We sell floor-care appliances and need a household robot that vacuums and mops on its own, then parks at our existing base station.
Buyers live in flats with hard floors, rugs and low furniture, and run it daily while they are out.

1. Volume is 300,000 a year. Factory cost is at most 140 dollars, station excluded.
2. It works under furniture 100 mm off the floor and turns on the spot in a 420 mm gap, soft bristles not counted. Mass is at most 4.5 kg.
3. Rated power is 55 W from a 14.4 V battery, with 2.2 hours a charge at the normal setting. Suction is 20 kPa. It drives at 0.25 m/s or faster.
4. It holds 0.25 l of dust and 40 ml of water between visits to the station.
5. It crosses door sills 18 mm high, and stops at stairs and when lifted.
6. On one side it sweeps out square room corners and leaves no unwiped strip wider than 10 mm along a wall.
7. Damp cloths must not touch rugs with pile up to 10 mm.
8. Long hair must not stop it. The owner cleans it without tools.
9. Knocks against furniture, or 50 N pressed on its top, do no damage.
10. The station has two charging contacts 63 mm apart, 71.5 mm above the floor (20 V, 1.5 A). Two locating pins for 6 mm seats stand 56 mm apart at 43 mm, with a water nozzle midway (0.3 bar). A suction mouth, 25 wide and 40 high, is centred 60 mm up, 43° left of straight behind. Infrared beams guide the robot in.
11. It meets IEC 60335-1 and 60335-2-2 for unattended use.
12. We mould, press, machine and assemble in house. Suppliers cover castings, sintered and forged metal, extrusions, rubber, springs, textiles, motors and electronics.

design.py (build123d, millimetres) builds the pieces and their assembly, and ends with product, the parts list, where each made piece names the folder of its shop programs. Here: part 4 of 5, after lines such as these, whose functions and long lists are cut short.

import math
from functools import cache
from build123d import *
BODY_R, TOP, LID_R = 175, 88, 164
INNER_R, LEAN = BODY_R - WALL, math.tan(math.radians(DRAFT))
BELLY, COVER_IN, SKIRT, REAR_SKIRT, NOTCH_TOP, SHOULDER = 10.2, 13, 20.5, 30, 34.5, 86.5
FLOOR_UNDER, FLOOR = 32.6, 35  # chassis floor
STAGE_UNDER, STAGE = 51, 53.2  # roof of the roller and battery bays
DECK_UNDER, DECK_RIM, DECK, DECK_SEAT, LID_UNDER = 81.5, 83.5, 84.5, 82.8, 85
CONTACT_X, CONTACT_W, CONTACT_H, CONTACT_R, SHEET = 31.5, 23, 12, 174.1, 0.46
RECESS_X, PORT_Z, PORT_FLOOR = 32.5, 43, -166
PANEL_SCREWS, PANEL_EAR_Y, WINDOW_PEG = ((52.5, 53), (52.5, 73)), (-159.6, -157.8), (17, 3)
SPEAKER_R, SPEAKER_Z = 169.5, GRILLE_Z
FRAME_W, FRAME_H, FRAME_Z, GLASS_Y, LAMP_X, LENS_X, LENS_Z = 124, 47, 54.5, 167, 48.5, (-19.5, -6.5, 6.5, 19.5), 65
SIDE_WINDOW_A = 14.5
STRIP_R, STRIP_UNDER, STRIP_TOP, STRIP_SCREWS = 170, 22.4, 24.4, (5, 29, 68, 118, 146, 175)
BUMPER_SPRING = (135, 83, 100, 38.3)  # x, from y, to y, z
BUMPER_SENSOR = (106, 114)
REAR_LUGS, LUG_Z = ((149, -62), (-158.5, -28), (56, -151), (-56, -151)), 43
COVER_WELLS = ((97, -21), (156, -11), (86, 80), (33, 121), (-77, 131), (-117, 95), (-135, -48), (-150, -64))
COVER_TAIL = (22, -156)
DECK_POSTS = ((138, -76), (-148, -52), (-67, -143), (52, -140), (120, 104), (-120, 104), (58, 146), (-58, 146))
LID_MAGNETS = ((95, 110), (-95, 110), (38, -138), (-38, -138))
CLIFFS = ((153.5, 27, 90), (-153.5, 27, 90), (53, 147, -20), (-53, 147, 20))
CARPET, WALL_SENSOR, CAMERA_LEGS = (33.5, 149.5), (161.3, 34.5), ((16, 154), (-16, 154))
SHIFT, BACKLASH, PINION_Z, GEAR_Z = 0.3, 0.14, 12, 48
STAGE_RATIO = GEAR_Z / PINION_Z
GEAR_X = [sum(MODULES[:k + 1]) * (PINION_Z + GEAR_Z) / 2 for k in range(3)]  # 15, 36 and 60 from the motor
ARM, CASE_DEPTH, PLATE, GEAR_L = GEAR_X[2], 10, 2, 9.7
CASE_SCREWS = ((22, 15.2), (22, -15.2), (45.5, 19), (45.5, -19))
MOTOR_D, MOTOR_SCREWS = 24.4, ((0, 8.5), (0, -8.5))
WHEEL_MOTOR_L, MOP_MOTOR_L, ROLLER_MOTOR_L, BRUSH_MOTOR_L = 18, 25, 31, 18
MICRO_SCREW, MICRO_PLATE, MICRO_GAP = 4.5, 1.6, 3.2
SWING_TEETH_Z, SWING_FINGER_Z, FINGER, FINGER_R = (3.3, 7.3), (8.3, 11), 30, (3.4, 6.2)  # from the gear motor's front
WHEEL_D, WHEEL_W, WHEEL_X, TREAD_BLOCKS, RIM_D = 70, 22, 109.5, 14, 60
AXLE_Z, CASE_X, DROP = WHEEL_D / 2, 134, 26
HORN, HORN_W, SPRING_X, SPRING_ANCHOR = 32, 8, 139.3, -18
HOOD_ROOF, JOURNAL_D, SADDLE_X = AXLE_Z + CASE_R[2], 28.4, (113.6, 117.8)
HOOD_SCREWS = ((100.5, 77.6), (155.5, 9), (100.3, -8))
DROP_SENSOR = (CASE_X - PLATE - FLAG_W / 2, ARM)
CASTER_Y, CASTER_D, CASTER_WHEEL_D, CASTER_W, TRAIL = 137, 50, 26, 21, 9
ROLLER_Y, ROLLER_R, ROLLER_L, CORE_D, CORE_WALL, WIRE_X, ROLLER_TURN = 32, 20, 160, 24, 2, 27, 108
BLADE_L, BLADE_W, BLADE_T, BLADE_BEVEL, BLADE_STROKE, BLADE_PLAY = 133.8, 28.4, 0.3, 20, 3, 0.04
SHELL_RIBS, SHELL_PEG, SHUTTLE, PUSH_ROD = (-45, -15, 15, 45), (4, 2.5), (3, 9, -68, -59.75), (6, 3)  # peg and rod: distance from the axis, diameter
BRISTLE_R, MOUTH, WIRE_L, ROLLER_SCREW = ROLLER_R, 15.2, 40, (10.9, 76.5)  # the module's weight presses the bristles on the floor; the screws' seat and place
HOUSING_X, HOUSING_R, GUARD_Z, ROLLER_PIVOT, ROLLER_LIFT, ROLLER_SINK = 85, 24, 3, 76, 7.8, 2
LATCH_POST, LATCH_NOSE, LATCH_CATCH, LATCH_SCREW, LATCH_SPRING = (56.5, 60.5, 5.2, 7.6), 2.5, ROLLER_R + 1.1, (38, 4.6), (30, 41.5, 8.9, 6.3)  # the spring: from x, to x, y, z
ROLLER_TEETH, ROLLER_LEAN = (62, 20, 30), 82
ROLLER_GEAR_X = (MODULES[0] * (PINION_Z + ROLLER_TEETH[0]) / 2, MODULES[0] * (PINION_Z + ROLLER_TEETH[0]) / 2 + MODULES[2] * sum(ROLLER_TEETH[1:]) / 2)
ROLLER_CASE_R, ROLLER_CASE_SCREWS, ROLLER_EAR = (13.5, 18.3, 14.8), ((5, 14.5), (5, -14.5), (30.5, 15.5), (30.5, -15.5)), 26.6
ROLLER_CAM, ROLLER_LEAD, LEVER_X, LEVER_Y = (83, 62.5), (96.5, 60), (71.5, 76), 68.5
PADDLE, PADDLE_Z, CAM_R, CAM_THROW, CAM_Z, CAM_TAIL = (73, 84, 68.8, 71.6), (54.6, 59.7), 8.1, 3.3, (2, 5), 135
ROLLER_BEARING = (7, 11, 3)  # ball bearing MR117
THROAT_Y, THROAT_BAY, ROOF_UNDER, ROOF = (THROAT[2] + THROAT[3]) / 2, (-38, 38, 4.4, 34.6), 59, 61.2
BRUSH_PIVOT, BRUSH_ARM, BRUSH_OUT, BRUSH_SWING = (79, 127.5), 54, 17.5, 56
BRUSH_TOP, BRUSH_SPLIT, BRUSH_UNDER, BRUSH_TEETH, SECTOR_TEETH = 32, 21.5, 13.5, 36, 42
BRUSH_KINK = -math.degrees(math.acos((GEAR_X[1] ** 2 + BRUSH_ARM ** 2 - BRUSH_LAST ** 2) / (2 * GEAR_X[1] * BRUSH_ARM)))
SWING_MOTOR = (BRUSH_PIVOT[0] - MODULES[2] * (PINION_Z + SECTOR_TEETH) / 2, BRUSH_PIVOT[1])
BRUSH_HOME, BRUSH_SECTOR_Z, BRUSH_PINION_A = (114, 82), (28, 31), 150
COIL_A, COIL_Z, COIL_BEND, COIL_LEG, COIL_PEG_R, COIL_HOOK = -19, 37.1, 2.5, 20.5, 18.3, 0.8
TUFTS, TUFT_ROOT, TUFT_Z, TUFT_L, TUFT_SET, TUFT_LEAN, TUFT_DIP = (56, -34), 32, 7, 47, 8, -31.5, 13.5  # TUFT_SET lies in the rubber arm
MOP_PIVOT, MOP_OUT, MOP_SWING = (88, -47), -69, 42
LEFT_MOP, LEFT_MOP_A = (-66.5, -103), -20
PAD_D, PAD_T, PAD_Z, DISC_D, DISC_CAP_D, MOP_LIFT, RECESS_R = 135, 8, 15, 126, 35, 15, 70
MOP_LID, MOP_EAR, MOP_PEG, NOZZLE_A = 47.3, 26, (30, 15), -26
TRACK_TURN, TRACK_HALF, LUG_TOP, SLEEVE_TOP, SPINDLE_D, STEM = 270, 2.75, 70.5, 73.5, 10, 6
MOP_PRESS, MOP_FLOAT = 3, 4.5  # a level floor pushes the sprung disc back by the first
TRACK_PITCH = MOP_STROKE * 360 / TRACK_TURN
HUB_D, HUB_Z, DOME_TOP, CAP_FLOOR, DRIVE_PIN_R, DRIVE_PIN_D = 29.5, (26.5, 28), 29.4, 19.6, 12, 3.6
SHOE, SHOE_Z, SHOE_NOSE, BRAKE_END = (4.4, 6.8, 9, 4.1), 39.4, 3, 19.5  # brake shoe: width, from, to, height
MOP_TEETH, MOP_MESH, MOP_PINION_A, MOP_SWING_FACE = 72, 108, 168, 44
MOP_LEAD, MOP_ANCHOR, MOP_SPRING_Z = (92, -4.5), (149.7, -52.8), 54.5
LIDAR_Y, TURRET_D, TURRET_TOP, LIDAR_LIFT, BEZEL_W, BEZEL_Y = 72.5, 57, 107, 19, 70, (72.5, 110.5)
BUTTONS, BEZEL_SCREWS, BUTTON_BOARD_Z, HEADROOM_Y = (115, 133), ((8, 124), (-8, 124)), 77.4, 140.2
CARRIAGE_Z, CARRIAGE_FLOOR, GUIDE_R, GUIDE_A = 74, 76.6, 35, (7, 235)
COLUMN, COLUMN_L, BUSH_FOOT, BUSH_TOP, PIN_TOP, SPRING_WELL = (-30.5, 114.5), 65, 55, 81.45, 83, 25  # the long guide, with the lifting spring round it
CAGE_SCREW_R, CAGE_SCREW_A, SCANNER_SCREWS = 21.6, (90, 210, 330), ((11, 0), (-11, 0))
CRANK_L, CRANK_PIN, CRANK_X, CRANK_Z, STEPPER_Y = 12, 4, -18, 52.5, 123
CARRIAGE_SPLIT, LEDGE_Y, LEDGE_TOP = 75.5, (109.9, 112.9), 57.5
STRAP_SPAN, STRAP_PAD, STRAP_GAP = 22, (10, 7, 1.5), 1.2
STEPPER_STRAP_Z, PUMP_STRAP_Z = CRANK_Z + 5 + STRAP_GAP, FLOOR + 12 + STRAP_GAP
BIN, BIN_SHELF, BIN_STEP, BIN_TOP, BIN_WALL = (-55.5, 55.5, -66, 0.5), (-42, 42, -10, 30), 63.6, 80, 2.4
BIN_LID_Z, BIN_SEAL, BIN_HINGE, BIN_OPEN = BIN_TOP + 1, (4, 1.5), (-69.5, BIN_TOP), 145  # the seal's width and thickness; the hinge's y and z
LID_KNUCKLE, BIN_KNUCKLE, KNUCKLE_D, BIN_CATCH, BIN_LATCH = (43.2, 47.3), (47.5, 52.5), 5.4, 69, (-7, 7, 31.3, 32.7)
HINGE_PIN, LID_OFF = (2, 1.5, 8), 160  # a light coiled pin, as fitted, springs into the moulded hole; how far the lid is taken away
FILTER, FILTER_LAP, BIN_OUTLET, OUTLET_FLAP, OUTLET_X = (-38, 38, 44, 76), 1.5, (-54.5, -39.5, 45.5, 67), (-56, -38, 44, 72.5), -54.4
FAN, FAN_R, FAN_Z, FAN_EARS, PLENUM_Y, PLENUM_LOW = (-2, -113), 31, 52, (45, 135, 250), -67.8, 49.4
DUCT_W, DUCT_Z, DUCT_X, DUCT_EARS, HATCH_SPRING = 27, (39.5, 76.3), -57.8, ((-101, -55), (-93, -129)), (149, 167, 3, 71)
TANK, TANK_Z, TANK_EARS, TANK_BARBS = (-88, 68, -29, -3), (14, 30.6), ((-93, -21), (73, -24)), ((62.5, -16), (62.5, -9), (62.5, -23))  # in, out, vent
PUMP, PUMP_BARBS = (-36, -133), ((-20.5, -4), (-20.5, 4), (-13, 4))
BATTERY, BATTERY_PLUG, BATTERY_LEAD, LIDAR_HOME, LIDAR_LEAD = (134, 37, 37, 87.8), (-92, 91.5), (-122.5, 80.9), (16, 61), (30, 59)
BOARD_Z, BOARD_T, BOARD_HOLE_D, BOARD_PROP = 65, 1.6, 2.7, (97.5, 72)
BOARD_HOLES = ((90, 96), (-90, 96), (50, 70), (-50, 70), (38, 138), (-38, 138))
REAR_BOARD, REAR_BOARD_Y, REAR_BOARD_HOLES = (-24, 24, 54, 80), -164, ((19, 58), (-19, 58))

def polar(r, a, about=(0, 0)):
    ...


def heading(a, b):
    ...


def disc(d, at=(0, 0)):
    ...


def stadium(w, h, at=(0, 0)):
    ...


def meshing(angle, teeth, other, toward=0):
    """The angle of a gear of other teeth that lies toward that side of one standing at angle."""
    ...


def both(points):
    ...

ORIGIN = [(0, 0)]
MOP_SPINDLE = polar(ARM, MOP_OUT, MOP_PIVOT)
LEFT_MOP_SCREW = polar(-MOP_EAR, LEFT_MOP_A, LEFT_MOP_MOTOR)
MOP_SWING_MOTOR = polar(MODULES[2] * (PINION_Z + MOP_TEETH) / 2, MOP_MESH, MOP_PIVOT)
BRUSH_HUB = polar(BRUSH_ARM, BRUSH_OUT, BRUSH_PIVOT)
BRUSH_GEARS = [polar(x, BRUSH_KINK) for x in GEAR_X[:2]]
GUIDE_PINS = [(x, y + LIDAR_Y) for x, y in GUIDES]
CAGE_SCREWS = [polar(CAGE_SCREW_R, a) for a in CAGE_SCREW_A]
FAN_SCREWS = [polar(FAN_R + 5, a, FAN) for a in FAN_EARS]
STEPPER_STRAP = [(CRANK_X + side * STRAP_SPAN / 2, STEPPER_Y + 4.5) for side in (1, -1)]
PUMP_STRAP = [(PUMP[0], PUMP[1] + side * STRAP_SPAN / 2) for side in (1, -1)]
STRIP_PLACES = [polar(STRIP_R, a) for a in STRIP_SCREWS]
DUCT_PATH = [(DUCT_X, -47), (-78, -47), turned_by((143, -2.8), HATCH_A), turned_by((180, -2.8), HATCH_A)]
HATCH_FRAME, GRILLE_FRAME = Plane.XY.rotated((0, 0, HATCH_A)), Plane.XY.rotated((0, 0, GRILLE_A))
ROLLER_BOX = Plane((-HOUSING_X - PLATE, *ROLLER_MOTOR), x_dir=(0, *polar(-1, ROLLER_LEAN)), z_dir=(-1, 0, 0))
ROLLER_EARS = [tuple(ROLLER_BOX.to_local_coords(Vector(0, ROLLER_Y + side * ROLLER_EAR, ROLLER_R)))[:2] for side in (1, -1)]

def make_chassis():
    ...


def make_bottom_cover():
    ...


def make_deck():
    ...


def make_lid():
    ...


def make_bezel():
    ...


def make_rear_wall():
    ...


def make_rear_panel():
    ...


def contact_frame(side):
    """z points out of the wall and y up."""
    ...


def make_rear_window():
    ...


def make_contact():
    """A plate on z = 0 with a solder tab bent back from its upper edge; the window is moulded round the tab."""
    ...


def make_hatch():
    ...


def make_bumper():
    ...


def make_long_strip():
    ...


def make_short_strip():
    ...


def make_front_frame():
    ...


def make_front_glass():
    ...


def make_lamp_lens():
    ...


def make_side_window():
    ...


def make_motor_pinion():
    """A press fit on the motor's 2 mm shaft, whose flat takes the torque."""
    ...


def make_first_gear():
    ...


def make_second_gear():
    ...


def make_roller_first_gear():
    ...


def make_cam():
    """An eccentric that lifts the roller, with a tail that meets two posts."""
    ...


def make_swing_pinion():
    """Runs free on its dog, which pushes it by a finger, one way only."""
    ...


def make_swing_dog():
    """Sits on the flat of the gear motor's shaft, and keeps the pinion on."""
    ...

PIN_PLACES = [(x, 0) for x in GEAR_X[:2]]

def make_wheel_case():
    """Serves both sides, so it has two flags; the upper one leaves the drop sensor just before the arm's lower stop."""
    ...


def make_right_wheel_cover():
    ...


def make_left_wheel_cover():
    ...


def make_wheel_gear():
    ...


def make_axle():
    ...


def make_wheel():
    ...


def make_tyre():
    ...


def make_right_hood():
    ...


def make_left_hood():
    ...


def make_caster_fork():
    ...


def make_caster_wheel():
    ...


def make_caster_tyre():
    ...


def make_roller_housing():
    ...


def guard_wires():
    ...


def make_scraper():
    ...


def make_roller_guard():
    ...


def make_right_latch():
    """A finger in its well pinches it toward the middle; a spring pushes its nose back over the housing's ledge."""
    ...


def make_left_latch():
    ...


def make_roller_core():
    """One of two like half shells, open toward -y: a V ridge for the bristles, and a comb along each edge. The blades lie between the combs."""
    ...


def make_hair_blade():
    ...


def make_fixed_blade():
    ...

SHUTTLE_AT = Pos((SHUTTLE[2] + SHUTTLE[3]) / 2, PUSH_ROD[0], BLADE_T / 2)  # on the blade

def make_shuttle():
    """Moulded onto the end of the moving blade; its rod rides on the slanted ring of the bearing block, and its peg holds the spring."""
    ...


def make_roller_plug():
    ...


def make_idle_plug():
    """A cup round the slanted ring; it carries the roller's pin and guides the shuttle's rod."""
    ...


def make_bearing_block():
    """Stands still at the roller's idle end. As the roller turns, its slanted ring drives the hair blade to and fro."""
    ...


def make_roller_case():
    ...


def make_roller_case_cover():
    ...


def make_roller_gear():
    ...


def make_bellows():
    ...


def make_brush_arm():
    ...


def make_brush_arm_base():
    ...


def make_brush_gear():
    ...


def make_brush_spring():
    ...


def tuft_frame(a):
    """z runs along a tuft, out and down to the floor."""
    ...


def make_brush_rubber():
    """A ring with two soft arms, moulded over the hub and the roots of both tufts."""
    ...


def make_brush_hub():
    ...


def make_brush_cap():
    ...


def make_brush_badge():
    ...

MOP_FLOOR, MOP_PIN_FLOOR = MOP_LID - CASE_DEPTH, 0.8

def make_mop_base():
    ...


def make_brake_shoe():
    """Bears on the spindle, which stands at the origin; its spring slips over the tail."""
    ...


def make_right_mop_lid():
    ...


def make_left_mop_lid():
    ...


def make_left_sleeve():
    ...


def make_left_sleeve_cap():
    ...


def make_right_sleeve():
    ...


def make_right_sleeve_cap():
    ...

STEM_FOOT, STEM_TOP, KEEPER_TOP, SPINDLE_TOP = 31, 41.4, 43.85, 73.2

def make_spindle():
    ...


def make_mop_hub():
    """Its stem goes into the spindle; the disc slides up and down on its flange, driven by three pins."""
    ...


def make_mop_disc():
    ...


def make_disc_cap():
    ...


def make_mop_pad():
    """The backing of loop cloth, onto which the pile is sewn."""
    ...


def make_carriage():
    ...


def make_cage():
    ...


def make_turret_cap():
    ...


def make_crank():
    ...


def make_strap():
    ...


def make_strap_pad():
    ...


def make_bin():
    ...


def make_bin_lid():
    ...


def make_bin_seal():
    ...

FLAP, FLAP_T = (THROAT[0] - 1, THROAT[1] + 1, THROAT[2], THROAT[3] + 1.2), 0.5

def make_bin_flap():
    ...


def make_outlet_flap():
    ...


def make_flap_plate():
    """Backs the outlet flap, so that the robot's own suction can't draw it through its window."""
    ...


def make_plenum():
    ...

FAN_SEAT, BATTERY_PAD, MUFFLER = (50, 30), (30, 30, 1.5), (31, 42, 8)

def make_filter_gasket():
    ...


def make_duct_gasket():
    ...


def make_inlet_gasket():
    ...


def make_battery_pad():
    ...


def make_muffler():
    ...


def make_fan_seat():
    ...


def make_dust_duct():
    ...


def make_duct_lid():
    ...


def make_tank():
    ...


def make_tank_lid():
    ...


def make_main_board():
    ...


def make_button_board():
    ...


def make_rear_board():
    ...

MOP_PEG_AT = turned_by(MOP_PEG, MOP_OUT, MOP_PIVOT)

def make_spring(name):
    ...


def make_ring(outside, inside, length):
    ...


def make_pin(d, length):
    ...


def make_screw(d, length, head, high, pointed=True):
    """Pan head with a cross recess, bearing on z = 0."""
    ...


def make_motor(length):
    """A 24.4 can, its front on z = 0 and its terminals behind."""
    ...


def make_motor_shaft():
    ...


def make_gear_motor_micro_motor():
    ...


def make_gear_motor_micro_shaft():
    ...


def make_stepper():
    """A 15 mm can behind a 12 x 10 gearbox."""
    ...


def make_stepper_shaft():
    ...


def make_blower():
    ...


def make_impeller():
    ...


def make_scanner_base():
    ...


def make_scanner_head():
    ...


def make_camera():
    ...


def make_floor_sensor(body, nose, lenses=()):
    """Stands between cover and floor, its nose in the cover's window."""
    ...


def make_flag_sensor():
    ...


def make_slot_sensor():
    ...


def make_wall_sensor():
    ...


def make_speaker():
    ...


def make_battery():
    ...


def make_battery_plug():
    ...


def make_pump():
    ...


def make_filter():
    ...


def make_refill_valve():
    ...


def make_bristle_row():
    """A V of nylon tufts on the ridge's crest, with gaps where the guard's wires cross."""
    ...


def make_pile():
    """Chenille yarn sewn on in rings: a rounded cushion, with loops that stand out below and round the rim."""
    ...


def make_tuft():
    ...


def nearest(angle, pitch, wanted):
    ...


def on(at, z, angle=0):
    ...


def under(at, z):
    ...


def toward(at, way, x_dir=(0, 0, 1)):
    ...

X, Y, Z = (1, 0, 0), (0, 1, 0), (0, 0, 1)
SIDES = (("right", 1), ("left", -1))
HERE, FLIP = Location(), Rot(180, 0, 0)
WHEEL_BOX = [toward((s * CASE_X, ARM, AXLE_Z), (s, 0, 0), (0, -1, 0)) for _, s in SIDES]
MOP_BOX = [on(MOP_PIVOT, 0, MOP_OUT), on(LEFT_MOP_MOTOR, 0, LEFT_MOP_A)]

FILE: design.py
MOP_TRAIN = [box * Pos(0, 0, MOP_LID) * FLIP for box in MOP_BOX]
BRUSH_BOX = on(BRUSH_PIVOT, 0, BRUSH_OUT)
BRUSH_TRAIN = BRUSH_BOX * Pos(0, 0, BRUSH_TOP - PLATE) * FLIP * Rot(0, 0, -BRUSH_KINK)
ROLLER_TRAIN = ROLLER_BOX.location
TRAINS = [*WHEEL_BOX, *MOP_TRAIN, BRUSH_TRAIN, ROLLER_TRAIN]
FIRST_A = meshing(0, PINION_Z, GEAR_Z)
SECOND_A = meshing(FIRST_A, PINION_Z, GEAR_Z)

LAST_A = meshing(SECOND_A, PINION_Z, GEAR_Z)
WHEEL_AT = [box * on((ARM, 0), 0, LAST_A) for box in WHEEL_BOX]
MOP_AT = [on(at, 0, nearest(a - LAST_A, 360 / GEAR_Z, -17)) for at, a in ((MOP_SPINDLE, MOP_OUT), (LEFT_MOP, LEFT_MOP_A))]
BRUSH_LAST_A = meshing(SECOND_A, PINION_Z, BRUSH_TEETH, BRUSH_KINK - heading(BRUSH_GEARS[1], (BRUSH_ARM, 0)))
BRUSH_AT = on(BRUSH_HUB, 0, nearest(BRUSH_OUT + BRUSH_KINK - BRUSH_LAST_A, 360 / BRUSH_TEETH, 0))
ROLLER_FIRST_A = meshing(0, PINION_Z, ROLLER_TEETH[0])
ROLLER_GEAR_AT = ROLLER_TRAIN * on((ROLLER_GEAR_X[1], 0), 0, nearest(meshing(ROLLER_FIRST_A, *ROLLER_TEETH[1:]), 360 / ROLLER_TEETH[2], ROLLER_TURN))
ROLLER_AT = ROLLER_GEAR_AT * Pos(0, 0, -HOUSING_X - PLATE)
BLADE_AT = [ROLLER_AT * toward((0, s * BLADE_PLAY / 2, 0), (0, s, 0)) for s in (1, -1)]  # the moving blade and the fixed one, face to face
BLOCK_AT = toward((HOUSING_X - 2.4, ROLLER_Y, ROLLER_R), X, Y)
CARRIAGE_AT = Pos(0, LIDAR_Y, 0)


def roller_cam_angle(lift):
    """The way of the eccentric when it touches the lever's paddle, the roller being lifted by that angle."""
    height = STAGE_UNDER + MICRO_GAP + CAM_Z[lift < 0]
    face = ROLLER_PIVOT - (ROLLER_PIVOT - PADDLE[2] - LEAN * (height - PADDLE_Z[0])) / math.cos(math.radians(lift)) + (height - ROLLER_R) * math.tan(math.radians(lift))
    return 180 - math.degrees(math.asin((face - CAM_R - ROLLER_CAM[1]) / CAM_THROW))


MICRO_AT = [under(SWING_MOTOR, FLOOR) * Rot(0, 0, 90), on(MOP_SWING_MOTOR, MOP_SWING_FACE), on(ROLLER_CAM, STAGE_UNDER)]
PINION_AT = [under(SWING_MOTOR, FLOOR) * Rot(0, 0, -BRUSH_PINION_A), on(MOP_SWING_MOTOR, MOP_SWING_FACE, MOP_PINION_A)]
MICRO_SHAFT_AT = [PINION_AT[0] * Rot(0, 0, FINGER), PINION_AT[1] * Rot(0, 0, -FINGER), on(ROLLER_CAM, STAGE_UNDER, roller_cam_angle(0))]
CRANK_A = math.degrees(math.acos((LEDGE_TOP + CRANK_PIN / 2 - CRANK_Z) / CRANK_L))  # from upright; at 180 the turret is down and the crank on its dead centre
STEPPER_AT = toward((CRANK_X, STEPPER_Y, CRANK_Z), (0, -1, 0), X)
CRANK_AT = STEPPER_AT * Rot(0, 0, 90 - CRANK_A)
BRAKES_AT = [box * on((ARM, 0), SHOE_Z, a) for box in MOP_BOX for a in (0, 180)]
STRAPS_AT = [on((CRANK_X, STEPPER_STRAP[0][1]), STEPPER_STRAP_Z), on(PUMP, PUMP_STRAP_Z, 90)]
CASTER_AXLE = (0, CASTER_Y - TRAIL, CASTER_WHEEL_D / 2)
HOOD_TOP, BOARD_TOP = HOOD_ROOF + 2.2, BOARD_Z + BOARD_T
SOCKETS = {  # keyed plugs on the main board: x, y, angle, pins
    "battery": (-90.5, 82, 90, 2), "thermistor": (-79, 68.5, 0, 2), "rear": (73.5, 68.5, 0, 5), "fan": (60.2, 68.5, 0, 4), "right wheel": (95.5, 82, 90, 6), "left wheel": (-90, 68.5, 0, 6),
    "roller": (-62, 68.5, 0, 2), "side brush": (84, 106, 0, 2), "right mop": (84.5, 68.5, 0, 2), "left mop": (-70.5, 68.5, 0, 2),
    "brush swing": (66, 122, 0, 2), "mop swing": (92, 68.5, 0, 2), "roller cam": (75, 114, 0, 2), "pump": (47.5, 81, 90, 2), "stepper": (-24, 141.5, 0, 4),
    "lidar": (-24, 125.5, 0, 4), "camera": (24, 141.5, 0, 4), "buttons": (21, 125, 180, 7), "speaker": (57, 130, 0, 2),
}
SENSOR_SOCKETS = {
    "lidar home": (46.5, 89.5, 90, 3), "right drop": (46.5, 97, 90, 3), "right cliff": (41.5, 109.5, 180, 3), "wall": (34, 109.5, 180, 3), "brush home": (26.5, 109.5, 180, 3), "right bumper": (19, 109.5, 180, 3),
    "front right cliff": (53, 136.5, 0, 3), "carpet": (46, 141.5, 0, 3), "left drop": (-46.5, 104.5, 270, 3), "left cliff": (-46.5, 112, 270, 3), "left bumper": (-46.5, 119.5, 270, 3), "front left cliff": (-37, 125, 180, 3),
}

if __name__ == "__main__":
    screw, long_screw, small_screw = make_screw(2.5, 8, 4.8, 2.07), make_screw(2.5, 10, 4.8, 2.07), make_screw(2.2, 6.5, 4.2, 1.83)
    m16, m2, m25 = make_screw(1.6, 3, 3.2, 1.3, False), make_screw(2, 4, 4, 1.6, False), make_screw(2.5, 6, 5, 2.1, False)
    motor_shaft, micro_motor, micro_shaft, flag_sensor, slot_sensor = make_motor_shaft(), make_gear_motor_micro_motor(), make_gear_motor_micro_shaft(), make_flag_sensor(), make_slot_sensor()
    wheel_motor, mop_motor, gear_pin, brush_pin, guide_pin = make_motor(WHEEL_MOTOR_L), make_motor(MOP_MOTOR_L), make_pin(2, 14), make_pin(2, 16), make_pin(3, 30)
    wheel_spring, bumper_spring, axle_bush, lip_seal = make_spring("wheel"), make_spring("bumper"), make_ring(10, 6, 10), make_ring(16, SPINDLE_D - 0.2, 4)
    large_inner, large_outer, small_inner, small_outer = make_ring(19, 17, 4), make_ring(23, 19.3, 4), make_ring(4.3, 3, 3), make_ring(7, 4.6, 3)
    lid_magnet, mop_magnet, guard_wire, bristles, tuft = make_pin(6, 2), make_pin(6, 5), make_pin(1, WIRE_L), make_bristle_row(), make_tuft()
    cliff_sensor, column_bush, hinge_pin = make_floor_sensor(stadium(16, 8), stadium(14, 6), (-4, 0, 4)), make_ring(6, 4.04, 4), make_ring(*HINGE_PIN)
    roller_inner, roller_outer = make_ring(8.9, ROLLER_BEARING[0], ROLLER_BEARING[2]), make_ring(ROLLER_BEARING[1], 9.2, ROLLER_BEARING[2])
    float_spring, brake_spring, latch_spring, latch_washer, pile = make_spring("float"), make_spring("brake"), make_spring("latch"), make_ring(6, 2.7, 0.5), make_pile()
    assembly = Compound(children=[
        HERE * make_chassis(),  # Chassis-1
        HERE * make_bottom_cover(),  # Bottom cover-1
        HERE * make_deck(),  # Deck-1
        HERE * make_lid(),  # Lid-1
        HERE * make_bezel(),  # Bezel-1
        HERE * make_rear_wall(),  # Rear wall-1
        HERE * make_rear_panel(),  # Rear panel-1
        *[toward((x, PANEL_EAR_Y[1], z), Y) * small_screw for x, z in both(PANEL_SCREWS)],  # Panel screw
        HERE * make_rear_window(),  # Rear window-1
        *[contact_frame(s).location * make_contact() for _, s in SIDES],  # Contact
        toward((0, PORT_FLOOR, PORT_Z), (0, -1, 0)) * make_refill_valve(),  # Refill valve-1
        toward((0, REAR_BOARD_Y + BOARD_T, 0), (0, -1, 0), X) * make_rear_board(),  # Rear board-1
        *[toward((x, REAR_BOARD_Y + BOARD_T, z), Y) * small_screw for x, z in REAR_BOARD_HOLES],  # Rear board screw
        HERE * make_hatch(),  # Hatch-1
        HATCH_FRAME.location * toward((HATCH_SPRING[0], *HATCH_SPRING[2:]), X) * make_spring("hatch"),  # Hatch spring-1
        HERE * make_bumper(),  # Bumper-1
        HERE * make_long_strip(),  # Long strip-1
        HERE * make_short_strip(),  # Short strip-1
        HERE * make_front_frame(),  # Front frame-1
        toward((0, GLASS_Y, FRAME_Z), (0, -1, 0), X) * make_front_glass(),  # Front glass-1
        *[toward((s * LAMP_X, 163.4, FRAME_Z - 1), Y, X) * make_lamp_lens() for _, s in SIDES],  # Lamp lens
        HERE * make_side_window(),  # Side window-1
        *[toward((s * BUMPER_SPRING[0], BUMPER_SPRING[1], BUMPER_SPRING[3]), Y) * bumper_spring for _, s in SIDES],  # Bumper spring
        *[under(at, STRIP_UNDER) * small_screw for at in STRIP_PLACES],  # Strip screw
        *[on(at, DECK_SEAT) * screw for at in DECK_POSTS],  # Deck screw
        *[under(at, REAR_SKIRT if at == COVER_TAIL else FLOOR_UNDER - 2) * screw for at in (*COVER_WELLS, COVER_TAIL)],  # Cover screw
        *[on(at, LUG_Z + 2.3) * screw for at in REAR_LUGS],  # Lug screw
        *[on(at, DECK - 2) * lid_magnet for at in LID_MAGNETS],  # Deck magnet
        *[on(at, DECK) * lid_magnet for at in LID_MAGNETS],  # Lid magnet

        *[train * Pos(0, 0, -PLATE) * wheel_motor for train in WHEEL_BOX],  # Wheel motor
        *[train * Pos(0, 0, -PLATE) * motor_shaft for train in WHEEL_BOX],  # Wheel motor shaft
        *[train * Pos(0, 0, -PLATE) * mop_motor for train in MOP_TRAIN],  # Mop motor
        *[train * Pos(0, 0, -PLATE) * motor_shaft for train in MOP_TRAIN],  # Mop motor shaft
        BRUSH_BOX * Pos(0, 0, BRUSH_TOP) * FLIP * make_motor(BRUSH_MOTOR_L),  # Brush motor-1
        BRUSH_TRAIN * Pos(0, 0, -PLATE) * motor_shaft,  # Brush motor shaft-1
        ROLLER_TRAIN * Pos(0, 0, -PLATE) * make_motor(ROLLER_MOTOR_L),  # Roller motor-1
        ROLLER_TRAIN * Pos(0, 0, -PLATE) * motor_shaft,  # Roller motor shaft-1
        *[train * on(at, 0) * m2 for train in (*TRAINS[:4], BRUSH_TRAIN * Rot(0, 0, BRUSH_KINK), ROLLER_TRAIN) for at in MOTOR_SCREWS],  # Motor screw
        *[train * Pos(0, 0, 0.4) * make_motor_pinion() for train in TRAINS],  # Motor pinion
        *[train * on(PIN_PLACES[0], 0.15, FIRST_A) * make_first_gear() for train in TRAINS[:5]],  # First gear
        *[train * (on(PIN_PLACES[1], 5, SECOND_A) if train is BRUSH_TRAIN else on(PIN_PLACES[1], CASE_DEPTH - 0.15, SECOND_A) * FLIP) * make_second_gear() for train in TRAINS[:5]],  # Second gear
        *[train * on(at, -PLATE - MOP_PIN_FLOOR * (train in MOP_TRAIN)) * gear_pin for train, at in [*((t, at) for t in TRAINS[:4] for at in PIN_PLACES), (ROLLER_TRAIN, (ROLLER_GEAR_X[0], 0))]],  # Gear pin

        *[box * make_wheel_case() for box in WHEEL_BOX],  # Wheel case
        WHEEL_BOX[0] * make_right_wheel_cover(),  # Right wheel cover-1
        WHEEL_BOX[1] * make_left_wheel_cover(),  # Left wheel cover-1
        *[box * on(at, CASE_DEPTH + PLATE) * small_screw for box in WHEEL_BOX for at in CASE_SCREWS],  # Wheel case screw
        *[box * on((ARM, 0), -12.3) * axle_bush for box in WHEEL_BOX],  # Axle bush
        *[at * make_wheel_gear() for at in WHEEL_AT],  # Wheel gear
        *[at * Pos(0, 0, 0.15) * make_axle() for at in WHEEL_AT],  # Axle
        *[box * on((ARM, 0), WHEEL_X - CASE_X) * make_wheel() for box in WHEEL_BOX],  # Wheel
        *[box * on((ARM, 0), WHEEL_X - CASE_X) * make_tyre() for box in WHEEL_BOX],  # Tyre
        HERE * make_right_hood(),  # Right hood-1
        HERE * make_left_hood(),  # Left hood-1
        *[on((s * x, y), FLOOR + 2.4) * screw for _, s in SIDES for x, y in HOOD_SCREWS],  # Hood screw
        *[toward((s * SPRING_X, SPRING_ANCHOR + 2.12, AXLE_Z + HORN), Y) * wheel_spring for _, s in SIDES],  # Wheel spring
        on((0, CASTER_Y), 0) * make_caster_fork(),  # Caster fork-1
        on((0, CASTER_Y), CASTER_WHEEL_D + 2.4) * make_pin(4, 20),  # Caster stem-1
        toward(CASTER_AXLE, X) * make_caster_wheel(),  # Caster wheel-1
        toward(CASTER_AXLE, X) * make_caster_tyre(),  # Caster tyre-1
        toward(CASTER_AXLE, X) * Pos(0, 0, -13) * make_pin(3, 26),  # Caster axle-1

        HERE * make_roller_housing(),  # Roller housing-1
        HERE * make_roller_guard(),  # Roller guard-1
        *[at * guard_wire for at in guard_wires()],  # Guard wire
        HERE * make_right_latch(),  # Right latch-1
        HERE * make_left_latch(),  # Left latch-1
        *[toward((s * LATCH_SPRING[0], *LATCH_SPRING[2:]), (s, 0, 0)) * latch_spring for _, s in SIDES],  # Latch spring
        *[on(at, BELLY + 0.7) * latch_washer for at in both([LATCH_SCREW])],  # Latch washer
        *[on(at, BELLY + 1.2) * small_screw for at in both([LATCH_SCREW])],  # Latch screw
        HERE * make_scraper(),  # Scraper-1
        ROLLER_TRAIN * make_roller_case(),  # Roller case-1
        ROLLER_TRAIN * make_roller_case_cover(),  # Roller case cover-1
        *[ROLLER_TRAIN * on(at, CASE_DEPTH + PLATE) * small_screw for at in ROLLER_CASE_SCREWS],  # Roller case screw
        *[ROLLER_TRAIN * on(at, 0) * small_screw for at in ROLLER_EARS],  # Roller ear screw
        ROLLER_TRAIN * on((ROLLER_GEAR_X[0], 0), 0.15, ROLLER_FIRST_A) * make_roller_first_gear(),  # Roller first gear-1
        ROLLER_GEAR_AT * make_roller_gear(),  # Roller gear-1
        *[ROLLER_GEAR_AT * Pos(0, 0, z) * roller_inner for z in (-ROLLER_BEARING[2], CASE_DEPTH)],  # Roller inner ring
        *[ROLLER_GEAR_AT * Pos(0, 0, z) * roller_outer for z in (-ROLLER_BEARING[2], CASE_DEPTH)],  # Roller outer ring
        *[ROLLER_AT * Rot(0, 0, a) * make_roller_core() for a in (0, 180)],  # Roller core
        ROLLER_AT * Pos(0, 0, ROLLER_L / 2) * make_roller_plug(),  # Roller plug-1
        ROLLER_AT * FLIP * Pos(0, 0, ROLLER_L / 2) * make_idle_plug(),  # Idle plug-1
        *[ROLLER_AT * Rot(0, 0, a) * bristles for a in (0, 180)],  # Bristle row
        BLADE_AT[0] * make_hair_blade(),  # Hair blade-1
        BLADE_AT[1] * make_fixed_blade(),  # Fixed blade-1
        BLADE_AT[0] * SHUTTLE_AT * make_shuttle(),  # Shuttle-1
        BLADE_AT[0] * toward((SHUTTLE[3], PUSH_ROD[0], BLADE_T / 2), X) * make_spring("blade"),  # Blade spring-1
        *[ROLLER_AT * Rot(0, 0, a) * toward((0, *ROLLER_SCREW), Y) * small_screw for a in (0, 180)],  # Roller screw
        toward((ROLLER_L / 2 - 7, ROLLER_Y, ROLLER_R), X) * make_pin(3, 14),  # Roller pin-1
        BLOCK_AT * make_bearing_block(),  # Bearing block-1
        toward((HOUSING_X - 2.4, ROLLER_Y, ROLLER_R), X) * make_ring(6, 3.04, 4),  # Roller bush-1
        HERE * make_bellows(),  # Bellows-1
        Pos(0, THROAT_Y, ROOF) * make_inlet_gasket(),  # Inlet gasket-1

        BRUSH_BOX * make_brush_arm(),  # Brush arm-1
        BRUSH_BOX * make_brush_arm_base(),  # Brush arm base-1
        on(BRUSH_HUB, BRUSH_TOP) * make_brush_badge(),  # Brush badge-1
        *[BRUSH_BOX * on(at, BRUSH_TOP - 17 - drop) * brush_pin for at, drop in ((BRUSH_GEARS[0], 0), (BRUSH_GEARS[1], 0.8), ((BRUSH_ARM, 0), 0))],  # Brush pin
        BRUSH_AT * make_brush_gear(),  # Brush gear-1
        BRUSH_AT * make_brush_hub(),  # Brush hub-1
        BRUSH_AT * make_brush_rubber(),  # Brush rubber-1
        BRUSH_AT * make_brush_cap(),  # Brush cap-1
        *[BRUSH_AT * tuft_frame(a).location * tuft for a in TUFTS],  # Tuft
        *[at * micro_motor for at in MICRO_AT],  # Micro motor
        *[at * micro_shaft for at in MICRO_SHAFT_AT],  # Micro motor shaft
        *[at * on(hole, MICRO_PLATE) * m16 for at in MICRO_AT for hole in both([(MICRO_SCREW, 0)])],  # Micro motor screw
        *[at * make_swing_pinion() for at in PINION_AT],  # Swing pinion
        *[at * make_swing_dog() for at in MICRO_SHAFT_AT[:2]],  # Swing dog
        BRUSH_BOX * on((0, 0), COIL_Z, COIL_A) * make_brush_spring(),  # Brush spring-1
        MICRO_SHAFT_AT[2] * Pos(0, 0, MICRO_GAP) * make_cam(),  # Cam-1

        *[box * make_mop_base() for box in MOP_BOX],  # Mop base
        MOP_BOX[0] * make_right_mop_lid(),  # Right mop lid-1
        MOP_BOX[1] * make_left_mop_lid(),  # Left mop lid-1
        *[box * on(at, MOP_LID + PLATE) * small_screw for box in MOP_BOX for at in CASE_SCREWS],  # Mop case screw
        on(LEFT_MOP_SCREW, MOP_LID + PLATE) * screw,  # Mop fixing screw-1
        MOP_AT[0] * make_right_sleeve(),  # Right sleeve-1
        MOP_AT[0] * make_right_sleeve_cap(),  # Right sleeve cap-1
        MOP_AT[1] * make_left_sleeve(),  # Left sleeve-1
        MOP_AT[1] * make_left_sleeve_cap(),  # Left sleeve cap-1
        *[at * Pos(0, 0, MOP_LID + 0.2) * large_inner for at in MOP_AT],  # Lower inner ring
        *[at * Pos(0, 0, MOP_LID + 0.2) * large_outer for at in MOP_AT],  # Lower outer ring
        *[at * Pos(0, 0, SLEEVE_TOP + 2.8) * small_inner for at in MOP_AT],  # Upper inner ring
        *[at * Pos(0, 0, SLEEVE_TOP + 2.8) * small_outer for at in MOP_AT],  # Upper outer ring
        *[at * Pos(0, 0, REAR_SKIRT + 0.6) * lip_seal for at in MOP_AT],  # Lip seal
        *[at * make_brake_shoe() for at in BRAKES_AT],  # Brake shoe
        *[at * toward((0, SHOE[2], 0), Y) * brake_spring for at in BRAKES_AT],  # Brake spring
        *[at * make_spindle() for at in MOP_AT],  # Spindle
        *[at * Pos(0, 0, KEEPER_TOP) * mop_magnet for at in MOP_AT],  # Mop magnet
        *[at * Pos(0, 0, STEM_TOP) * make_screw(2.9, 6.5, 5.5, 2.41) for at in MOP_AT],  # Keeper screw
        *[at * make_mop_hub() for at in MOP_AT],  # Mop hub
        *[at * Pos(0, 0, CAP_FLOOR) * float_spring for at in MOP_AT],  # Float spring
        *[at * make_mop_disc() for at in MOP_AT],  # Mop disc
        *[at * make_disc_cap() for at in MOP_AT],  # Disc cap
        *[at * Pos(0, 0, PAD_Z) * make_mop_pad() for at in MOP_AT],  # Mop pad
        *[at * Pos(0, 0, PAD_Z) * pile for at in MOP_AT],  # Pile
        toward((*polar(1.75, heading(MOP_PEG_AT, MOP_ANCHOR), MOP_PEG_AT), MOP_SPRING_Z), (*polar(1, heading(MOP_PEG_AT, MOP_ANCHOR)), 0)) * make_spring("mop"),  # Mop spring-1

        CARRIAGE_AT * make_carriage(),  # Carriage-1
        CARRIAGE_AT * make_cage(),  # Cage-1
        CARRIAGE_AT * Pos(0, 0, TURRET_TOP - SHEET) * make_turret_cap(),  # Turret cap-1
        CARRIAGE_AT * Pos(0, 0, CARRIAGE_FLOOR) * make_scanner_base(),  # Scanner base-1
        CARRIAGE_AT * Pos(0, 0, CARRIAGE_FLOOR) * make_scanner_head(),  # Scanner head-1
        *[CARRIAGE_AT * under(at, CARRIAGE_Z + 1) * screw for at in CAGE_SCREWS],  # Cage screw
        *[CARRIAGE_AT * under(at, CARRIAGE_Z + 1) * m2 for at in SCANNER_SCREWS],  # Scanner screw
        *[on(at, PIN_TOP - 30) * guide_pin for at in GUIDE_PINS],  # Guide pin
        on(COLUMN, PIN_TOP - COLUMN_L) * make_pin(4, COLUMN_L),  # Column-1
        on(COLUMN, SPRING_WELL) * make_spring("turret"),  # Turret spring-1
        *[on(COLUMN, z) * column_bush for z in (BUSH_FOOT, BUSH_TOP - 4)],  # Column bush
        STEPPER_AT * make_stepper(),  # Stepper-1
        CRANK_AT * make_stepper_shaft(),  # Stepper shaft-1
        CRANK_AT * Pos(0, 0, STEPPER_Y - LEDGE_Y[1] - 3.3) * make_crank(),  # Crank-1
        *[at * make_strap() for at in STRAPS_AT],  # Strap
        *[at * Pos(0, 0, -STRAP_PAD[2]) * make_strap_pad() for at in STRAPS_AT],  # Strap pad
        *[on(at, z + 2.4) * screw for places, z in ((STEPPER_STRAP, STEPPER_STRAP_Z), (PUMP_STRAP, PUMP_STRAP_Z)) for at in places],  # Strap screw

        HERE * make_bin(),  # Bin-1
        HERE * make_bin_lid(),  # Bin lid-1
        Pos(0, 0, BIN_LID_Z - BIN_SEAL[1]) * make_bin_seal(),  # Bin seal-1
        *[toward((s * (BIN_KNUCKLE[1] - 0.5), *BIN_HINGE), (-s, 0, 0)) * hinge_pin for _, s in SIDES],  # Hinge pin
        Pos(0, 0, BIN_STEP + BIN_WALL) * make_bin_flap(),  # Bin flap-1
        toward((OUTLET_X - FLAP_T, 0, 0), X, Y) * make_outlet_flap(),  # Outlet flap-1
        toward((OUTLET_X - FLAP_T - SHEET, 0, 0), X, Y) * make_flap_plate(),  # Flap plate-1
        HERE * make_filter(),  # Filter-1
        HERE * make_plenum(),  # Plenum-1
        toward((0, PLENUM_Y - 25 * LEAN, FLOOR + 25), (0, 1, LEAN), X) * make_filter_gasket(),  # Filter gasket-1
        on(FAN, PLENUM_LOW) * make_fan_seat(),  # Fan seat-1
        on(FAN, FAN_Z) * make_blower(),  # Blower-1
        on(FAN, FAN_Z) * make_impeller(),  # Impeller-1
        *[on(at, FAN_Z + 2.4) * screw for at in FAN_SCREWS],  # Fan screw
        toward((78, -132.6, FLOOR + MUFFLER[1] / 2), (0, -1, 0), X) * make_muffler(),  # Muffler-1
        HERE * make_dust_duct(),  # Dust duct-1
        HERE * make_duct_lid(),  # Duct lid-1

        toward((DUCT_X - 18 * LEAN, DUCT_PATH[0][1], DUCT_Z[1] - 18), (1, 0, -LEAN), Y) * make_duct_gasket(),  # Duct gasket-1
        *[on(at, DUCT_Z[1] + 1.8) * long_screw for at in DUCT_EARS],  # Duct screw
        HERE * make_tank(),  # Tank-1
        HERE * make_tank_lid(),  # Tank lid-1
        *[under(at, TANK_Z[1]) * screw for at in TANK_EARS],  # Tank screw
        on(PUMP, FLOOR) * make_pump(),  # Pump-1

        Pos(0, BATTERY[3], COVER_IN + BATTERY[2] / 2) * make_battery(),  # Battery-1
        on(BATTERY_PLUG, FLOOR_UNDER) * make_battery_plug(),  # Battery plug-1
        *[Pos(x, BATTERY[3], STAGE_UNDER - BATTERY_PAD[2]) * make_battery_pad() for x in (-2, 52)],  # Battery pad
        Pos(0, 0, BOARD_Z) * make_main_board(),  # Main board-1
        *[on(at, BOARD_TOP) * screw for at in BOARD_HOLES],  # Board screw
        Pos(0, 0, BUTTON_BOARD_Z) * make_button_board(),  # Button board-1
        *[on((0, y), BUTTON_BOARD_Z + BOARD_T) * make_pin(7, TOP - 1.8 - BUTTON_BOARD_Z - BOARD_T) for y in BUTTONS],  # Touch pad
        *[under(at, BUTTON_BOARD_Z) * small_screw for at in BEZEL_SCREWS],  # Bezel screw
        HERE * make_camera(),  # Camera-1
        on(WALL_SENSOR, FLOOR, SIDE_WINDOW_A) * make_wall_sensor(),  # Wall sensor-1
        *[under(at, FLOOR_UNDER) * m25 for at in (*CAMERA_LEGS, WALL_SENSOR)],  # Sensor screw
        *[on(at, 0, at[2]) * cliff_sensor for at in CLIFFS],  # Cliff sensor
        on(CARPET, 0) * make_floor_sensor(disc(15), disc(14)),  # Carpet sensor-1
        *[on(at, FLOOR) * slot_sensor for at in both([BUMPER_SENSOR])],  # Bumper sensor
        *[at * flag_sensor for at in (*(on(at, HOOD_TOP) for at in both([DROP_SENSOR])), on(BRUSH_HOME, FLOOR, 90), under(LIDAR_HOME, STAGE_UNDER))],  # Flag sensor
        GRILLE_FRAME.location * toward((SPEAKER_R, 0, SPEAKER_Z), X) * make_speaker(),  # Speaker-1
    ])

    def copies(name, *numbers):
        return [f"{name}-{n}" for n in numbers]

    def every(name, count):
        return copies(name, *range(1, count + 1))

    def made(names, material, finish, **more):
        return {name: {"folder": name.lower().replace(" ", "_"), "material": material, "finish": finish, **more} for name in names.split(", ")}

    def bought(names, what, **more):
        return {name: {"bought": what, **more} for name in names.split(", ")}

    def tapped(d, pitch, places, z0, z1):
        return [{"male": False, "d": d, "pitch": pitch, "from": [*at, z0], "to": [*at, z1]} for at in places]

    def motor(name, what, grams, shaft=0.45, threads=tapped(2, 0.4, MOTOR_SCREWS, 0, -3)):
        return {**bought(name, what, material="steel", finish="zinc steel", grams=grams, threads=threads), **bought(name + " shaft", what, material="steel", finish="steel", grams=shaft)}

    def unit(names, what, grams, finish="black plastic", material="ABS", **more):
        return bought(names, what, material=material, finish=finish, grams=grams, **more)

    WHITE, BLACK, GREY = "#f4f4f4 plastic", "#1c1d21 plastic", "#55585e plastic"
    pieces = {
        **made("Deck, Lid, Rear wall, Rear panel, Hatch, Bumper, Long strip, Short strip", "ABS", WHITE),
        **made("Right hood, Left hood, Wheel, Roller housing, Roller guard, Plenum, Dust duct, Duct lid, Strap", "ABS", BLACK),
        **made("Chassis", "PC-ABS V0", GREY),
        **made("Bottom cover", "PC-ABS V0", BLACK),  # the battery lies on it
        **made("Mop disc, Disc cap", "PC-ABS", BLACK),
        **made("Roller core, Roller plug, Idle plug", "ABS", "#f0561d plastic"),
        **made("Bin, Bin lid", "PC", "clear"),
        **made("Tank, Tank lid", "ABS", "clear"),
        **made("Bezel, Rear window, Front frame, Side window, Cage", "PC", BLACK),  # the windows' black grade passes infrared
        **made("Front glass", "PC", "#101114 plastic"),  # clear, and printed black behind except for its four windows
        **made("Lamp lens", "PC", "#e6e6e6 plastic"),
        **made("Carriage", "PC", "#d2603a plastic"),
        **made("Wheel case, Right wheel cover, Left wheel cover, Roller case, Roller case cover, Mop base, Right mop lid, Left mop lid", "PA6-GF30", BLACK),
        **made("Brush arm", "PA6", WHITE),
        **made("Brush arm base, Brush hub, Brush cap, Caster fork, Bearing block", "PA6", BLACK),
        **made("Motor pinion, Second gear, Roller gear, Spindle", "PA6", "#e4dcc4 plastic"),
        **made("First gear, Roller first gear, Wheel gear, Brush gear, Swing pinion, Cam, Crank, Right sleeve, Left sleeve, Right sleeve cap, Left sleeve cap, Brake shoe, Shuttle", "acetal (POM)", "white plastic"),
        **made("Caster wheel, Mop hub, Right latch, Left latch", "acetal (POM)", BLACK),
        **made("Tyre, Caster tyre, Bellows, Scraper, Brush rubber", "TPE", "black rubber"),
        **made("Bin flap, Outlet flap, Strap pad", "rubber EPDM", "black rubber"),
        **made("Filter gasket, Duct gasket, Inlet gasket, Fan seat, Muffler, Battery pad, Bin seal", "foam", "dark grey foam"),
        **made("Mop pad", "fabric", "#d9dadb fabric"),
        **made("Swing dog", "alloy steel 42CrMo4", "steel"),
        **made("Axle", "cold-heading steel C10C", "steel"),
        **made("Contact", "phosphor bronze", "nickel"),
        **made("Hair blade, Fixed blade", "stainless steel 420", "stainless steel"),
        **made("Flap plate", "stainless steel 304", "stainless steel"),
        **made("Turret cap, Brush badge", "aluminium 5052-H32", "aluminium"),
        **made("Wheel spring, Mop spring, Hatch spring, Bumper spring, Brush spring, Float spring, Brake spring, Turret spring, Latch spring, Blade spring", "spring steel", "steel"),
        **made("Main board, Button board, Rear board", "FR4", "green"),
        **bought("Deck screw, Cover screw, Lug screw, Hood screw, Mop fixing screw, Cage screw, Strap screw, Fan screw, Tank screw, Board screw", "TAPPING 2.5x8"),
        **bought("Duct screw", "TAPPING 2.5x10"),
        **bought("Rear board screw, Strip screw, Wheel case screw, Roller case screw, Roller ear screw, Mop case screw, Bezel screw, Roller screw, Panel screw, Latch screw", "TAPPING 2.2x6.5"),
        **bought("Latch washer", "ISO7089 M2.5"),
        **bought("Keeper screw", "TAPPING 2.9x6.5"),
        **bought("Motor screw, Scanner screw", "ISO7045 M2x4"),  # these and the next come with a locking patch
        **bought("Micro motor screw", "ISO7045 M1.6x3"),
        **bought("Sensor screw", "ISO7045 M2.5x6"),
        **bought("Gear pin", "ISO2338 2x14"), **bought("Brush pin", "ISO2338 2x16"), **bought("Guide pin", "ISO2338 3x30"), **bought("Caster stem", "ISO2338 4x20"),
        "Hinge pin": {"bought": "coiled spring pin ISO 8751 2 x 8, light duty", "material": "stainless steel 304", "finish": "steel"},
        **unit("Column", "ground stainless shaft 4 x 65", 6.4, "stainless steel", "stainless steel 420"),
        **unit("Roller pin", "stainless pin 3 x 14, knurled at one end", 0.8, "stainless steel", "stainless steel 304"),
        **unit("Caster axle", "stainless pin 3 x 26, knurled at one end", 1.4, "stainless steel", "stainless steel 304"),
        **bought("Deck magnet, Lid magnet", "MAGNET 6x2"), **bought("Mop magnet", "MAGNET 6x5"),
        **bought("Upper inner ring, Upper outer ring", "BEARING 683"),
        **unit("Lower inner ring, Lower outer ring", "stainless thin ball bearing S6703, 17 x 23 x 4", 2, "stainless steel", "stainless steel 420"),
        **unit("Roller inner ring, Roller outer ring", "sealed ball bearing MR117-2RS, 7 x 11 x 3", 0.4, "steel", "steel"),
        **unit("Guard wire", "straight stainless wire 1 x 40", 0.2, "stainless steel", "stainless steel 304"),
        **unit("Axle bush", "sintered bronze bush 6 x 10 x 10", 3.3, "bronze", "sintered bronze"),
        **unit("Roller bush", "sintered bronze bush 3 x 6 x 4", 0.6, "bronze", "sintered bronze"),
        **unit("Column bush", "sintered bronze bush 4 x 6 x 4", 0.4, "bronze", "sintered bronze"),
        **unit("Lip seal", "shaft lip seal 10 x 16 x 4", 0.7, "black rubber", "rubber NBR"),
        **unit("Refill valve", "silicone check valve with hose tail, for a 7 mm hole", 0.4, WHITE, "silicone"),
        **unit("Bristle row", "nylon tufted strip brush, 5 mm trim", 2, material="PA6"),
        **unit("Pile", "microfibre chenille loop yarn, by the metre", 20, "#d9dadb fabric", "fabric"),
        **unit("Tuft", "nylon bristle tuft, 47 mm", 0.4, material="PA6"),
        **unit("Filter", "pleated E11 filter 76 x 32 x 10 in a frame with a soft rim and a grip", 9, "white paper", "paper"),
        **motor("Wheel motor", "brushless motor 2418 with Hall sensors and driver, 14.4 V 10 W, 5800 rpm, 4 mNm, 12 mNm peak", 42),
        **motor("Mop motor", "brushed DC motor 24 x 25, 14.4 V 6 W, 12000 rpm, 4 mNm", 42),
        **motor("Brush motor", "brushed DC motor 310, 14.4 V 1.5 W, 10000 rpm, 1 mNm", 29),
        **motor("Roller motor", "brushed DC motor 370, 14.4 V 9 W, 10500 rpm, 7.5 mNm", 54),
        **motor("Micro motor", "micro metal gear motor N20, 1:298, 6 V, 75 rpm, 0.24 N m at stall", 8.5, 1.5, tapped(1.6, 0.35, both([(MICRO_SCREW, 0)])[::-1], 0, -1.5)),
        **motor("Stepper", "geared stepper motor 15 mm, 5 V 1 W, 1:100, 0.08 N m", 15, 0.75, []),
        **unit("Blower", "brushless blower motor with impeller and driver, 14.4 V 40 W, 20 kPa", 150),
        **unit("Impeller", "brushless blower motor with impeller and driver, 14.4 V 40 W, 20 kPa", 30, GREY),
        **unit("Scanner base", "time-of-flight lidar scanner with motor, 5 V 1 W", 22, threads=tapped(2, 0.4, SCANNER_SCREWS, 0, 4)),
        **unit("Scanner head", "time-of-flight lidar scanner with motor, 5 V 1 W", 16),
        **unit("Camera", "vision module, 5 MP colour and two infrared cameras, dot projector, two lamps, processor and radio on a metal bracket, 5 V 3 W", 70, material="aluminium", threads=tapped(2.5, 0.45, CAMERA_LEGS, FLOOR, FLOOR + 5)),
        **unit("Wall sensor", "infrared wall distance sensor 3.3 V", 4, threads=tapped(2.5, 0.45, ORIGIN, 0, 5)),
        **unit("Cliff sensor", "infrared cliff sensor 3.3 V", 3),
        **unit("Carpet sensor", "ultrasonic carpet sensor 3.3 V", 5),
        **unit("Bumper sensor", "slotted photo interrupter 3.3 V", 1),
        **unit("Flag sensor", "reflective photo sensor 3.3 V", 0.5),
        **unit("Touch pad", "conductive foam contact 7 x 10 for a touch key", 0.1, "dark grey foam", "foam"),
        **unit("Speaker", "voice speaker 28 mm, 8 ohm, 1 W", 5.5, "zinc steel", "steel"),
        **unit("Pump", "micro diaphragm water pump with two outlets, 5 V 1 W", 20, "white plastic"),
        **unit("Battery", "lithium-ion battery pack 4S2P 18650, 14.4 V 5200 mAh, with protection, balancing and thermistor", 420, "#2a5fb0 plastic"),
        **unit("Battery plug", "latching wire-to-wire plug and socket, 2 poles for 15 A and 1 for the thermistor, with a mounting peg", 4, "white plastic", "PA6"),
    }

    bodies, joints, couples, followers, drives, stops, joins = {"frame": ["Chassis-1"]}, [], [], [], [], [], []

    def joint(name, kind, parent, parts, at, axis, **more):
        """A joint and the body of the same name that it moves."""
        bodies[name] = parts
        joints.append({"name": name, "type": kind, "on": parent, "moves": name, "at": list(at), "axis": list(axis), **more})

    def drive(name, fixed, moving, rated, peak, speed, **more):
        drives.append({"joint": name, "by": [fixed, moving], "rated": rated, "peak": peak, "speed": speed, **more})

    def geared(name, parent, place, axis, last, stages):
        """Hinges and couples from the gear on joint name back to the motor; a stage is (title, copies, x in the case, ratio)."""
        driver = name
        for title, parts, x, ratio in stages:
            joint(f"{name} {title}", "hinge", parent, parts, (place * Pos(x, 0, 0)).position, axis)
            couples.append({"follows": f"{name} {title}", "drive": driver, "ratio": -ratio, "between": [parts[0], last]})
            driver, last = f"{name} {title}", parts[0]

    def three_stages(k, shaft, ratio=STAGE_RATIO):
        return [("second gear", [f"Second gear-{k}"], GEAR_X[1], ratio), ("first gear", [f"First gear-{k}"], GEAR_X[0], STAGE_RATIO), ("rotor", [f"Motor pinion-{k}", shaft], 0, STAGE_RATIO)]

    def join(kind, base, *parts):
        joins.extend([part, base, kind] for part in parts)

    def put(parts, way=None, travel=60, **more):
        return {"put": [parts] if isinstance(parts, str) else parts, **({"from": list(way), "travel": travel} if way else {}), **more}

    def group(name, *steps):
        return {"group": name, "steps": list(steps)}

    def motor_steps(name, n, k, way):
        """A motor goes on from behind its plate; screws and pinion come from the gears' side."""
        return [put([f"{name}-{n}", f"{name} shaft-{n}"], [-v for v in way]), put(copies("Motor screw", 2 * k - 1, 2 * k), way), put(f"Motor pinion-{k}", way)]

    DOWN, BACK, LEFT = (0, 0, -1), (0, -1, 0), (-1, 0, 0)
    modules, springs = [], []

    for n, (side, s) in enumerate(SIDES, 1):
        Side, out, inward = side.title(), (s, 0, 0), (-s, 0, 0)
        arm, wheel, pins, screws = f"{side} suspension", f"{side} wheel", copies("Gear pin", 2 * n - 1, 2 * n), copies("Wheel case screw", *range(4 * n - 3, 4 * n + 1))
        case, cover, hood = f"Wheel case-{n}", f"{Side} wheel cover-1", f"{Side} hood-1"
        joint(arm, "hinge", "frame", [case, cover, f"Wheel motor-{n}", f"Axle bush-{n}", *pins, *screws, *copies("Motor screw", 2 * n - 1, 2 * n)], (s * CASE_X, ARM, AXLE_Z), X, range=[0, DROP], lifted=True)
        joint(wheel, "hinge", arm, [f"{name}-{n}" for name in ("Wheel", "Tyre", "Axle", "Wheel gear")], (s * (WHEEL_X + WHEEL_W / 2), 0, AXLE_Z), X)
        geared(wheel, arm, WHEEL_BOX[n - 1], X, f"Wheel gear-{n}", three_stages(n, f"Wheel motor shaft-{n}"))
        drive(wheel, f"Wheel motor-{n}", f"Wheel motor shaft-{n}", 0.2, 0.6, 490)
        stops += [{"joint": arm, "at": 0, "between": [case, hood]}, {"joint": arm, "at": DROP, "between": [cover, hood]}]
        springs.append({"copy": f"Wheel spring-{n}", "from": ["frame", [s * SPRING_X, SPRING_ANCHOR + 2.12, AXLE_Z + HORN]], "to": [arm, [s * SPRING_X, ARM - 2, AXLE_Z + HORN]]})
        join("press", case, f"Axle bush-{n}", *pins)
        join("press", f"Axle-{n}", f"Wheel-{n}", f"Wheel gear-{n}")
        join("overmould", f"Wheel-{n}", f"Tyre-{n}")
        join("press", f"Wheel motor shaft-{n}", f"Motor pinion-{n}")
        join("press", hood, f"Flag sensor-{n}")
        modules += [group(f"{side} tyre", put(f"Wheel-{n}"), put(f"Tyre-{n}", out)),
                    group(f"{side} arm", put(case), put(f"Axle bush-{n}", inward), put(pins, out), *motor_steps("Wheel motor", n, n, out), put(f"Axle-{n}", out), put(f"Wheel gear-{n}", out),
                          put(f"First gear-{n}", out), put(f"Second gear-{n}", out), put(cover, out), put(screws, out), put(f"@{side} tyre", inward))]

        k, at, carrier = n + 2, (*(MOP_SPINDLE, LEFT_MOP)[n - 1], MOP_LID), "mop swing" if s > 0 else "frame"
        spin, lift, pins, screws = f"{side} mop spin", f"{side} mop lift", copies("Gear pin", 2 * k - 1, 2 * k), copies("Mop case screw", *range(4 * n - 3, 4 * n + 1))
        base, lid, sleeve, cap, spindle, mop = f"Mop base-{n}", f"{Side} mop lid-1", f"{Side} sleeve-1", f"{Side} sleeve cap-1", f"Spindle-{n}", f"Mop disc-{n}"
        hub, give, shoes, shoe_springs = f"Mop hub-{n}", f"{side} mop float", copies("Brake shoe", 2 * n - 1, 2 * n), copies("Brake spring", 2 * n - 1, 2 * n)
        if s > 0:
            joint(carrier, "hinge", "frame", [base, lid, "Mop motor-1", "Lip seal-1", "Lower outer ring-1", "Upper outer ring-1", *pins, *screws, *shoes, *shoe_springs, *copies("Motor screw", 5, 6)], (*MOP_PIVOT, MOP_LID), Z, range=[-MOP_SWING, 0])
        joint(spin, "hinge", carrier, [sleeve, cap, f"Lower inner ring-{n}", f"Upper inner ring-{n}"], at, Z)
        # the spin motor also lifts: two brake shoes hold the spindle back, so the sleeve's track screws it down, or up in reverse, until the lug meets the track's end
        joint(lift, "screw", spin, [spindle, hub, f"Mop magnet-{n}", f"Keeper screw-{n}"], at, Z, pitch=-s * TRACK_PITCH, range=sorted([0, s * TRACK_TURN]), holds_by=[shoes[0], spindle], lifted=True)
        # off the floor the pad goes on below the wheels; on it, the disc gives way against its spring
        joint(give, "slide", lift, [mop, f"Disc cap-{n}", f"Mop pad-{n}", f"Pile-{n}"], (*at[:2], HUB_Z[1]), Z, range=[0, MOP_FLOAT], after={lift: s * TRACK_TURN}, lifted=True)
        springs.append({"copy": f"Float spring-{n}", "from": [give, [*at[:2], CAP_FLOOR]], "to": [lift, [*at[:2], DOME_TOP]]})
        springs += [{"copy": spring, **{end: [carrier, list((place * Pos(0, y, 0)).position)] for end, y in (("from", SHOE[2]), ("to", BRAKE_END))}} for spring, place in zip(shoe_springs, BRAKES_AT[2 * n - 2:])]
        stops += [{"joint": give, "at": 0, "between": [mop, hub]}, {"joint": give, "at": MOP_FLOAT, "between": [f"Disc cap-{n}", hub]}]
        geared(spin, carrier, MOP_TRAIN[n - 1], Z, sleeve, three_stages(k, f"Mop motor shaft-{n}"))
        drive(spin, f"Mop motor-{n}", f"Mop motor shaft-{n}", 0.2, 0.5, 1080)
        stops += [{"joint": lift, "at": end, "between": [spindle, sleeve]} for end in (0, s * TRACK_TURN)]
        join("press", base, f"Lip seal-{n}", *pins)
        join("press", lid, f"Lower outer ring-{n}", f"Upper outer ring-{n}")
        join("press", sleeve, f"Lower inner ring-{n}")
        join("press", cap, f"Upper inner ring-{n}")
        join("weld", sleeve, cap)
        join("glue", spindle, f"Mop magnet-{n}")
        join("magnet", f"Mop magnet-{n}", f"Keeper screw-{n}")
        join("weld", mop, f"Disc cap-{n}")
        join("glue", mop, f"Mop pad-{n}")  # hook and loop tape
        join("sew", f"Mop pad-{n}", f"Pile-{n}")
        join("press", f"Mop motor shaft-{n}", f"Motor pinion-{k}")
        modules += [group(f"{side} spindle", put(spindle), put(f"Mop magnet-{n}", DOWN)),
                    group(f"{side} sleeve", put(sleeve), put(f"@{side} spindle", Z), put(cap, Z), put(copies("Lower inner ring", n) + copies("Lower outer ring", n), Z), put(copies("Upper inner ring", n) + copies("Upper outer ring", n), Z)),
                    group(f"{side} mop lid", put(lid), *motor_steps("Mop motor", n, k, DOWN)),
                    *(group(f"brake {m}", put(f"Brake shoe-{m}"), put(f"Brake spring-{m}", (BRAKES_AT[m - 1] * Pos(0, 1, 0)).position - BRAKES_AT[m - 1].position)) for m in (2 * n - 1, 2 * n)),
                    group(f"{side} mop drive", put(base), put(f"Lip seal-{n}", DOWN), put(pins, Z), *(put(f"@brake {m}", Z) for m in (2 * n - 1, 2 * n)), put(f"Second gear-{k}", Z), put(f"First gear-{k}", Z), put(f"@{side} sleeve", Z), put(f"@{side} mop lid", Z), put(screws, Z)),
                    group(f"{side} pad", put(f"Mop pad-{n}"), put(f"Pile-{n}", DOWN)),
                    group(f"{side} mop", put(mop), put(hub, DOWN), put(f"Keeper screw-{n}", Z), put(f"Float spring-{n}", DOWN), put(f"Disc cap-{n}", DOWN), put(f"@{side} pad", DOWN))]
        springs.append({"copy": f"Bumper spring-{n}", "from": ["frame", [s * BUMPER_SPRING[0], BUMPER_SPRING[1], BUMPER_SPRING[3]]], "to": ["bumper", [s * BUMPER_SPRING[0], *BUMPER_SPRING[2:]]]})
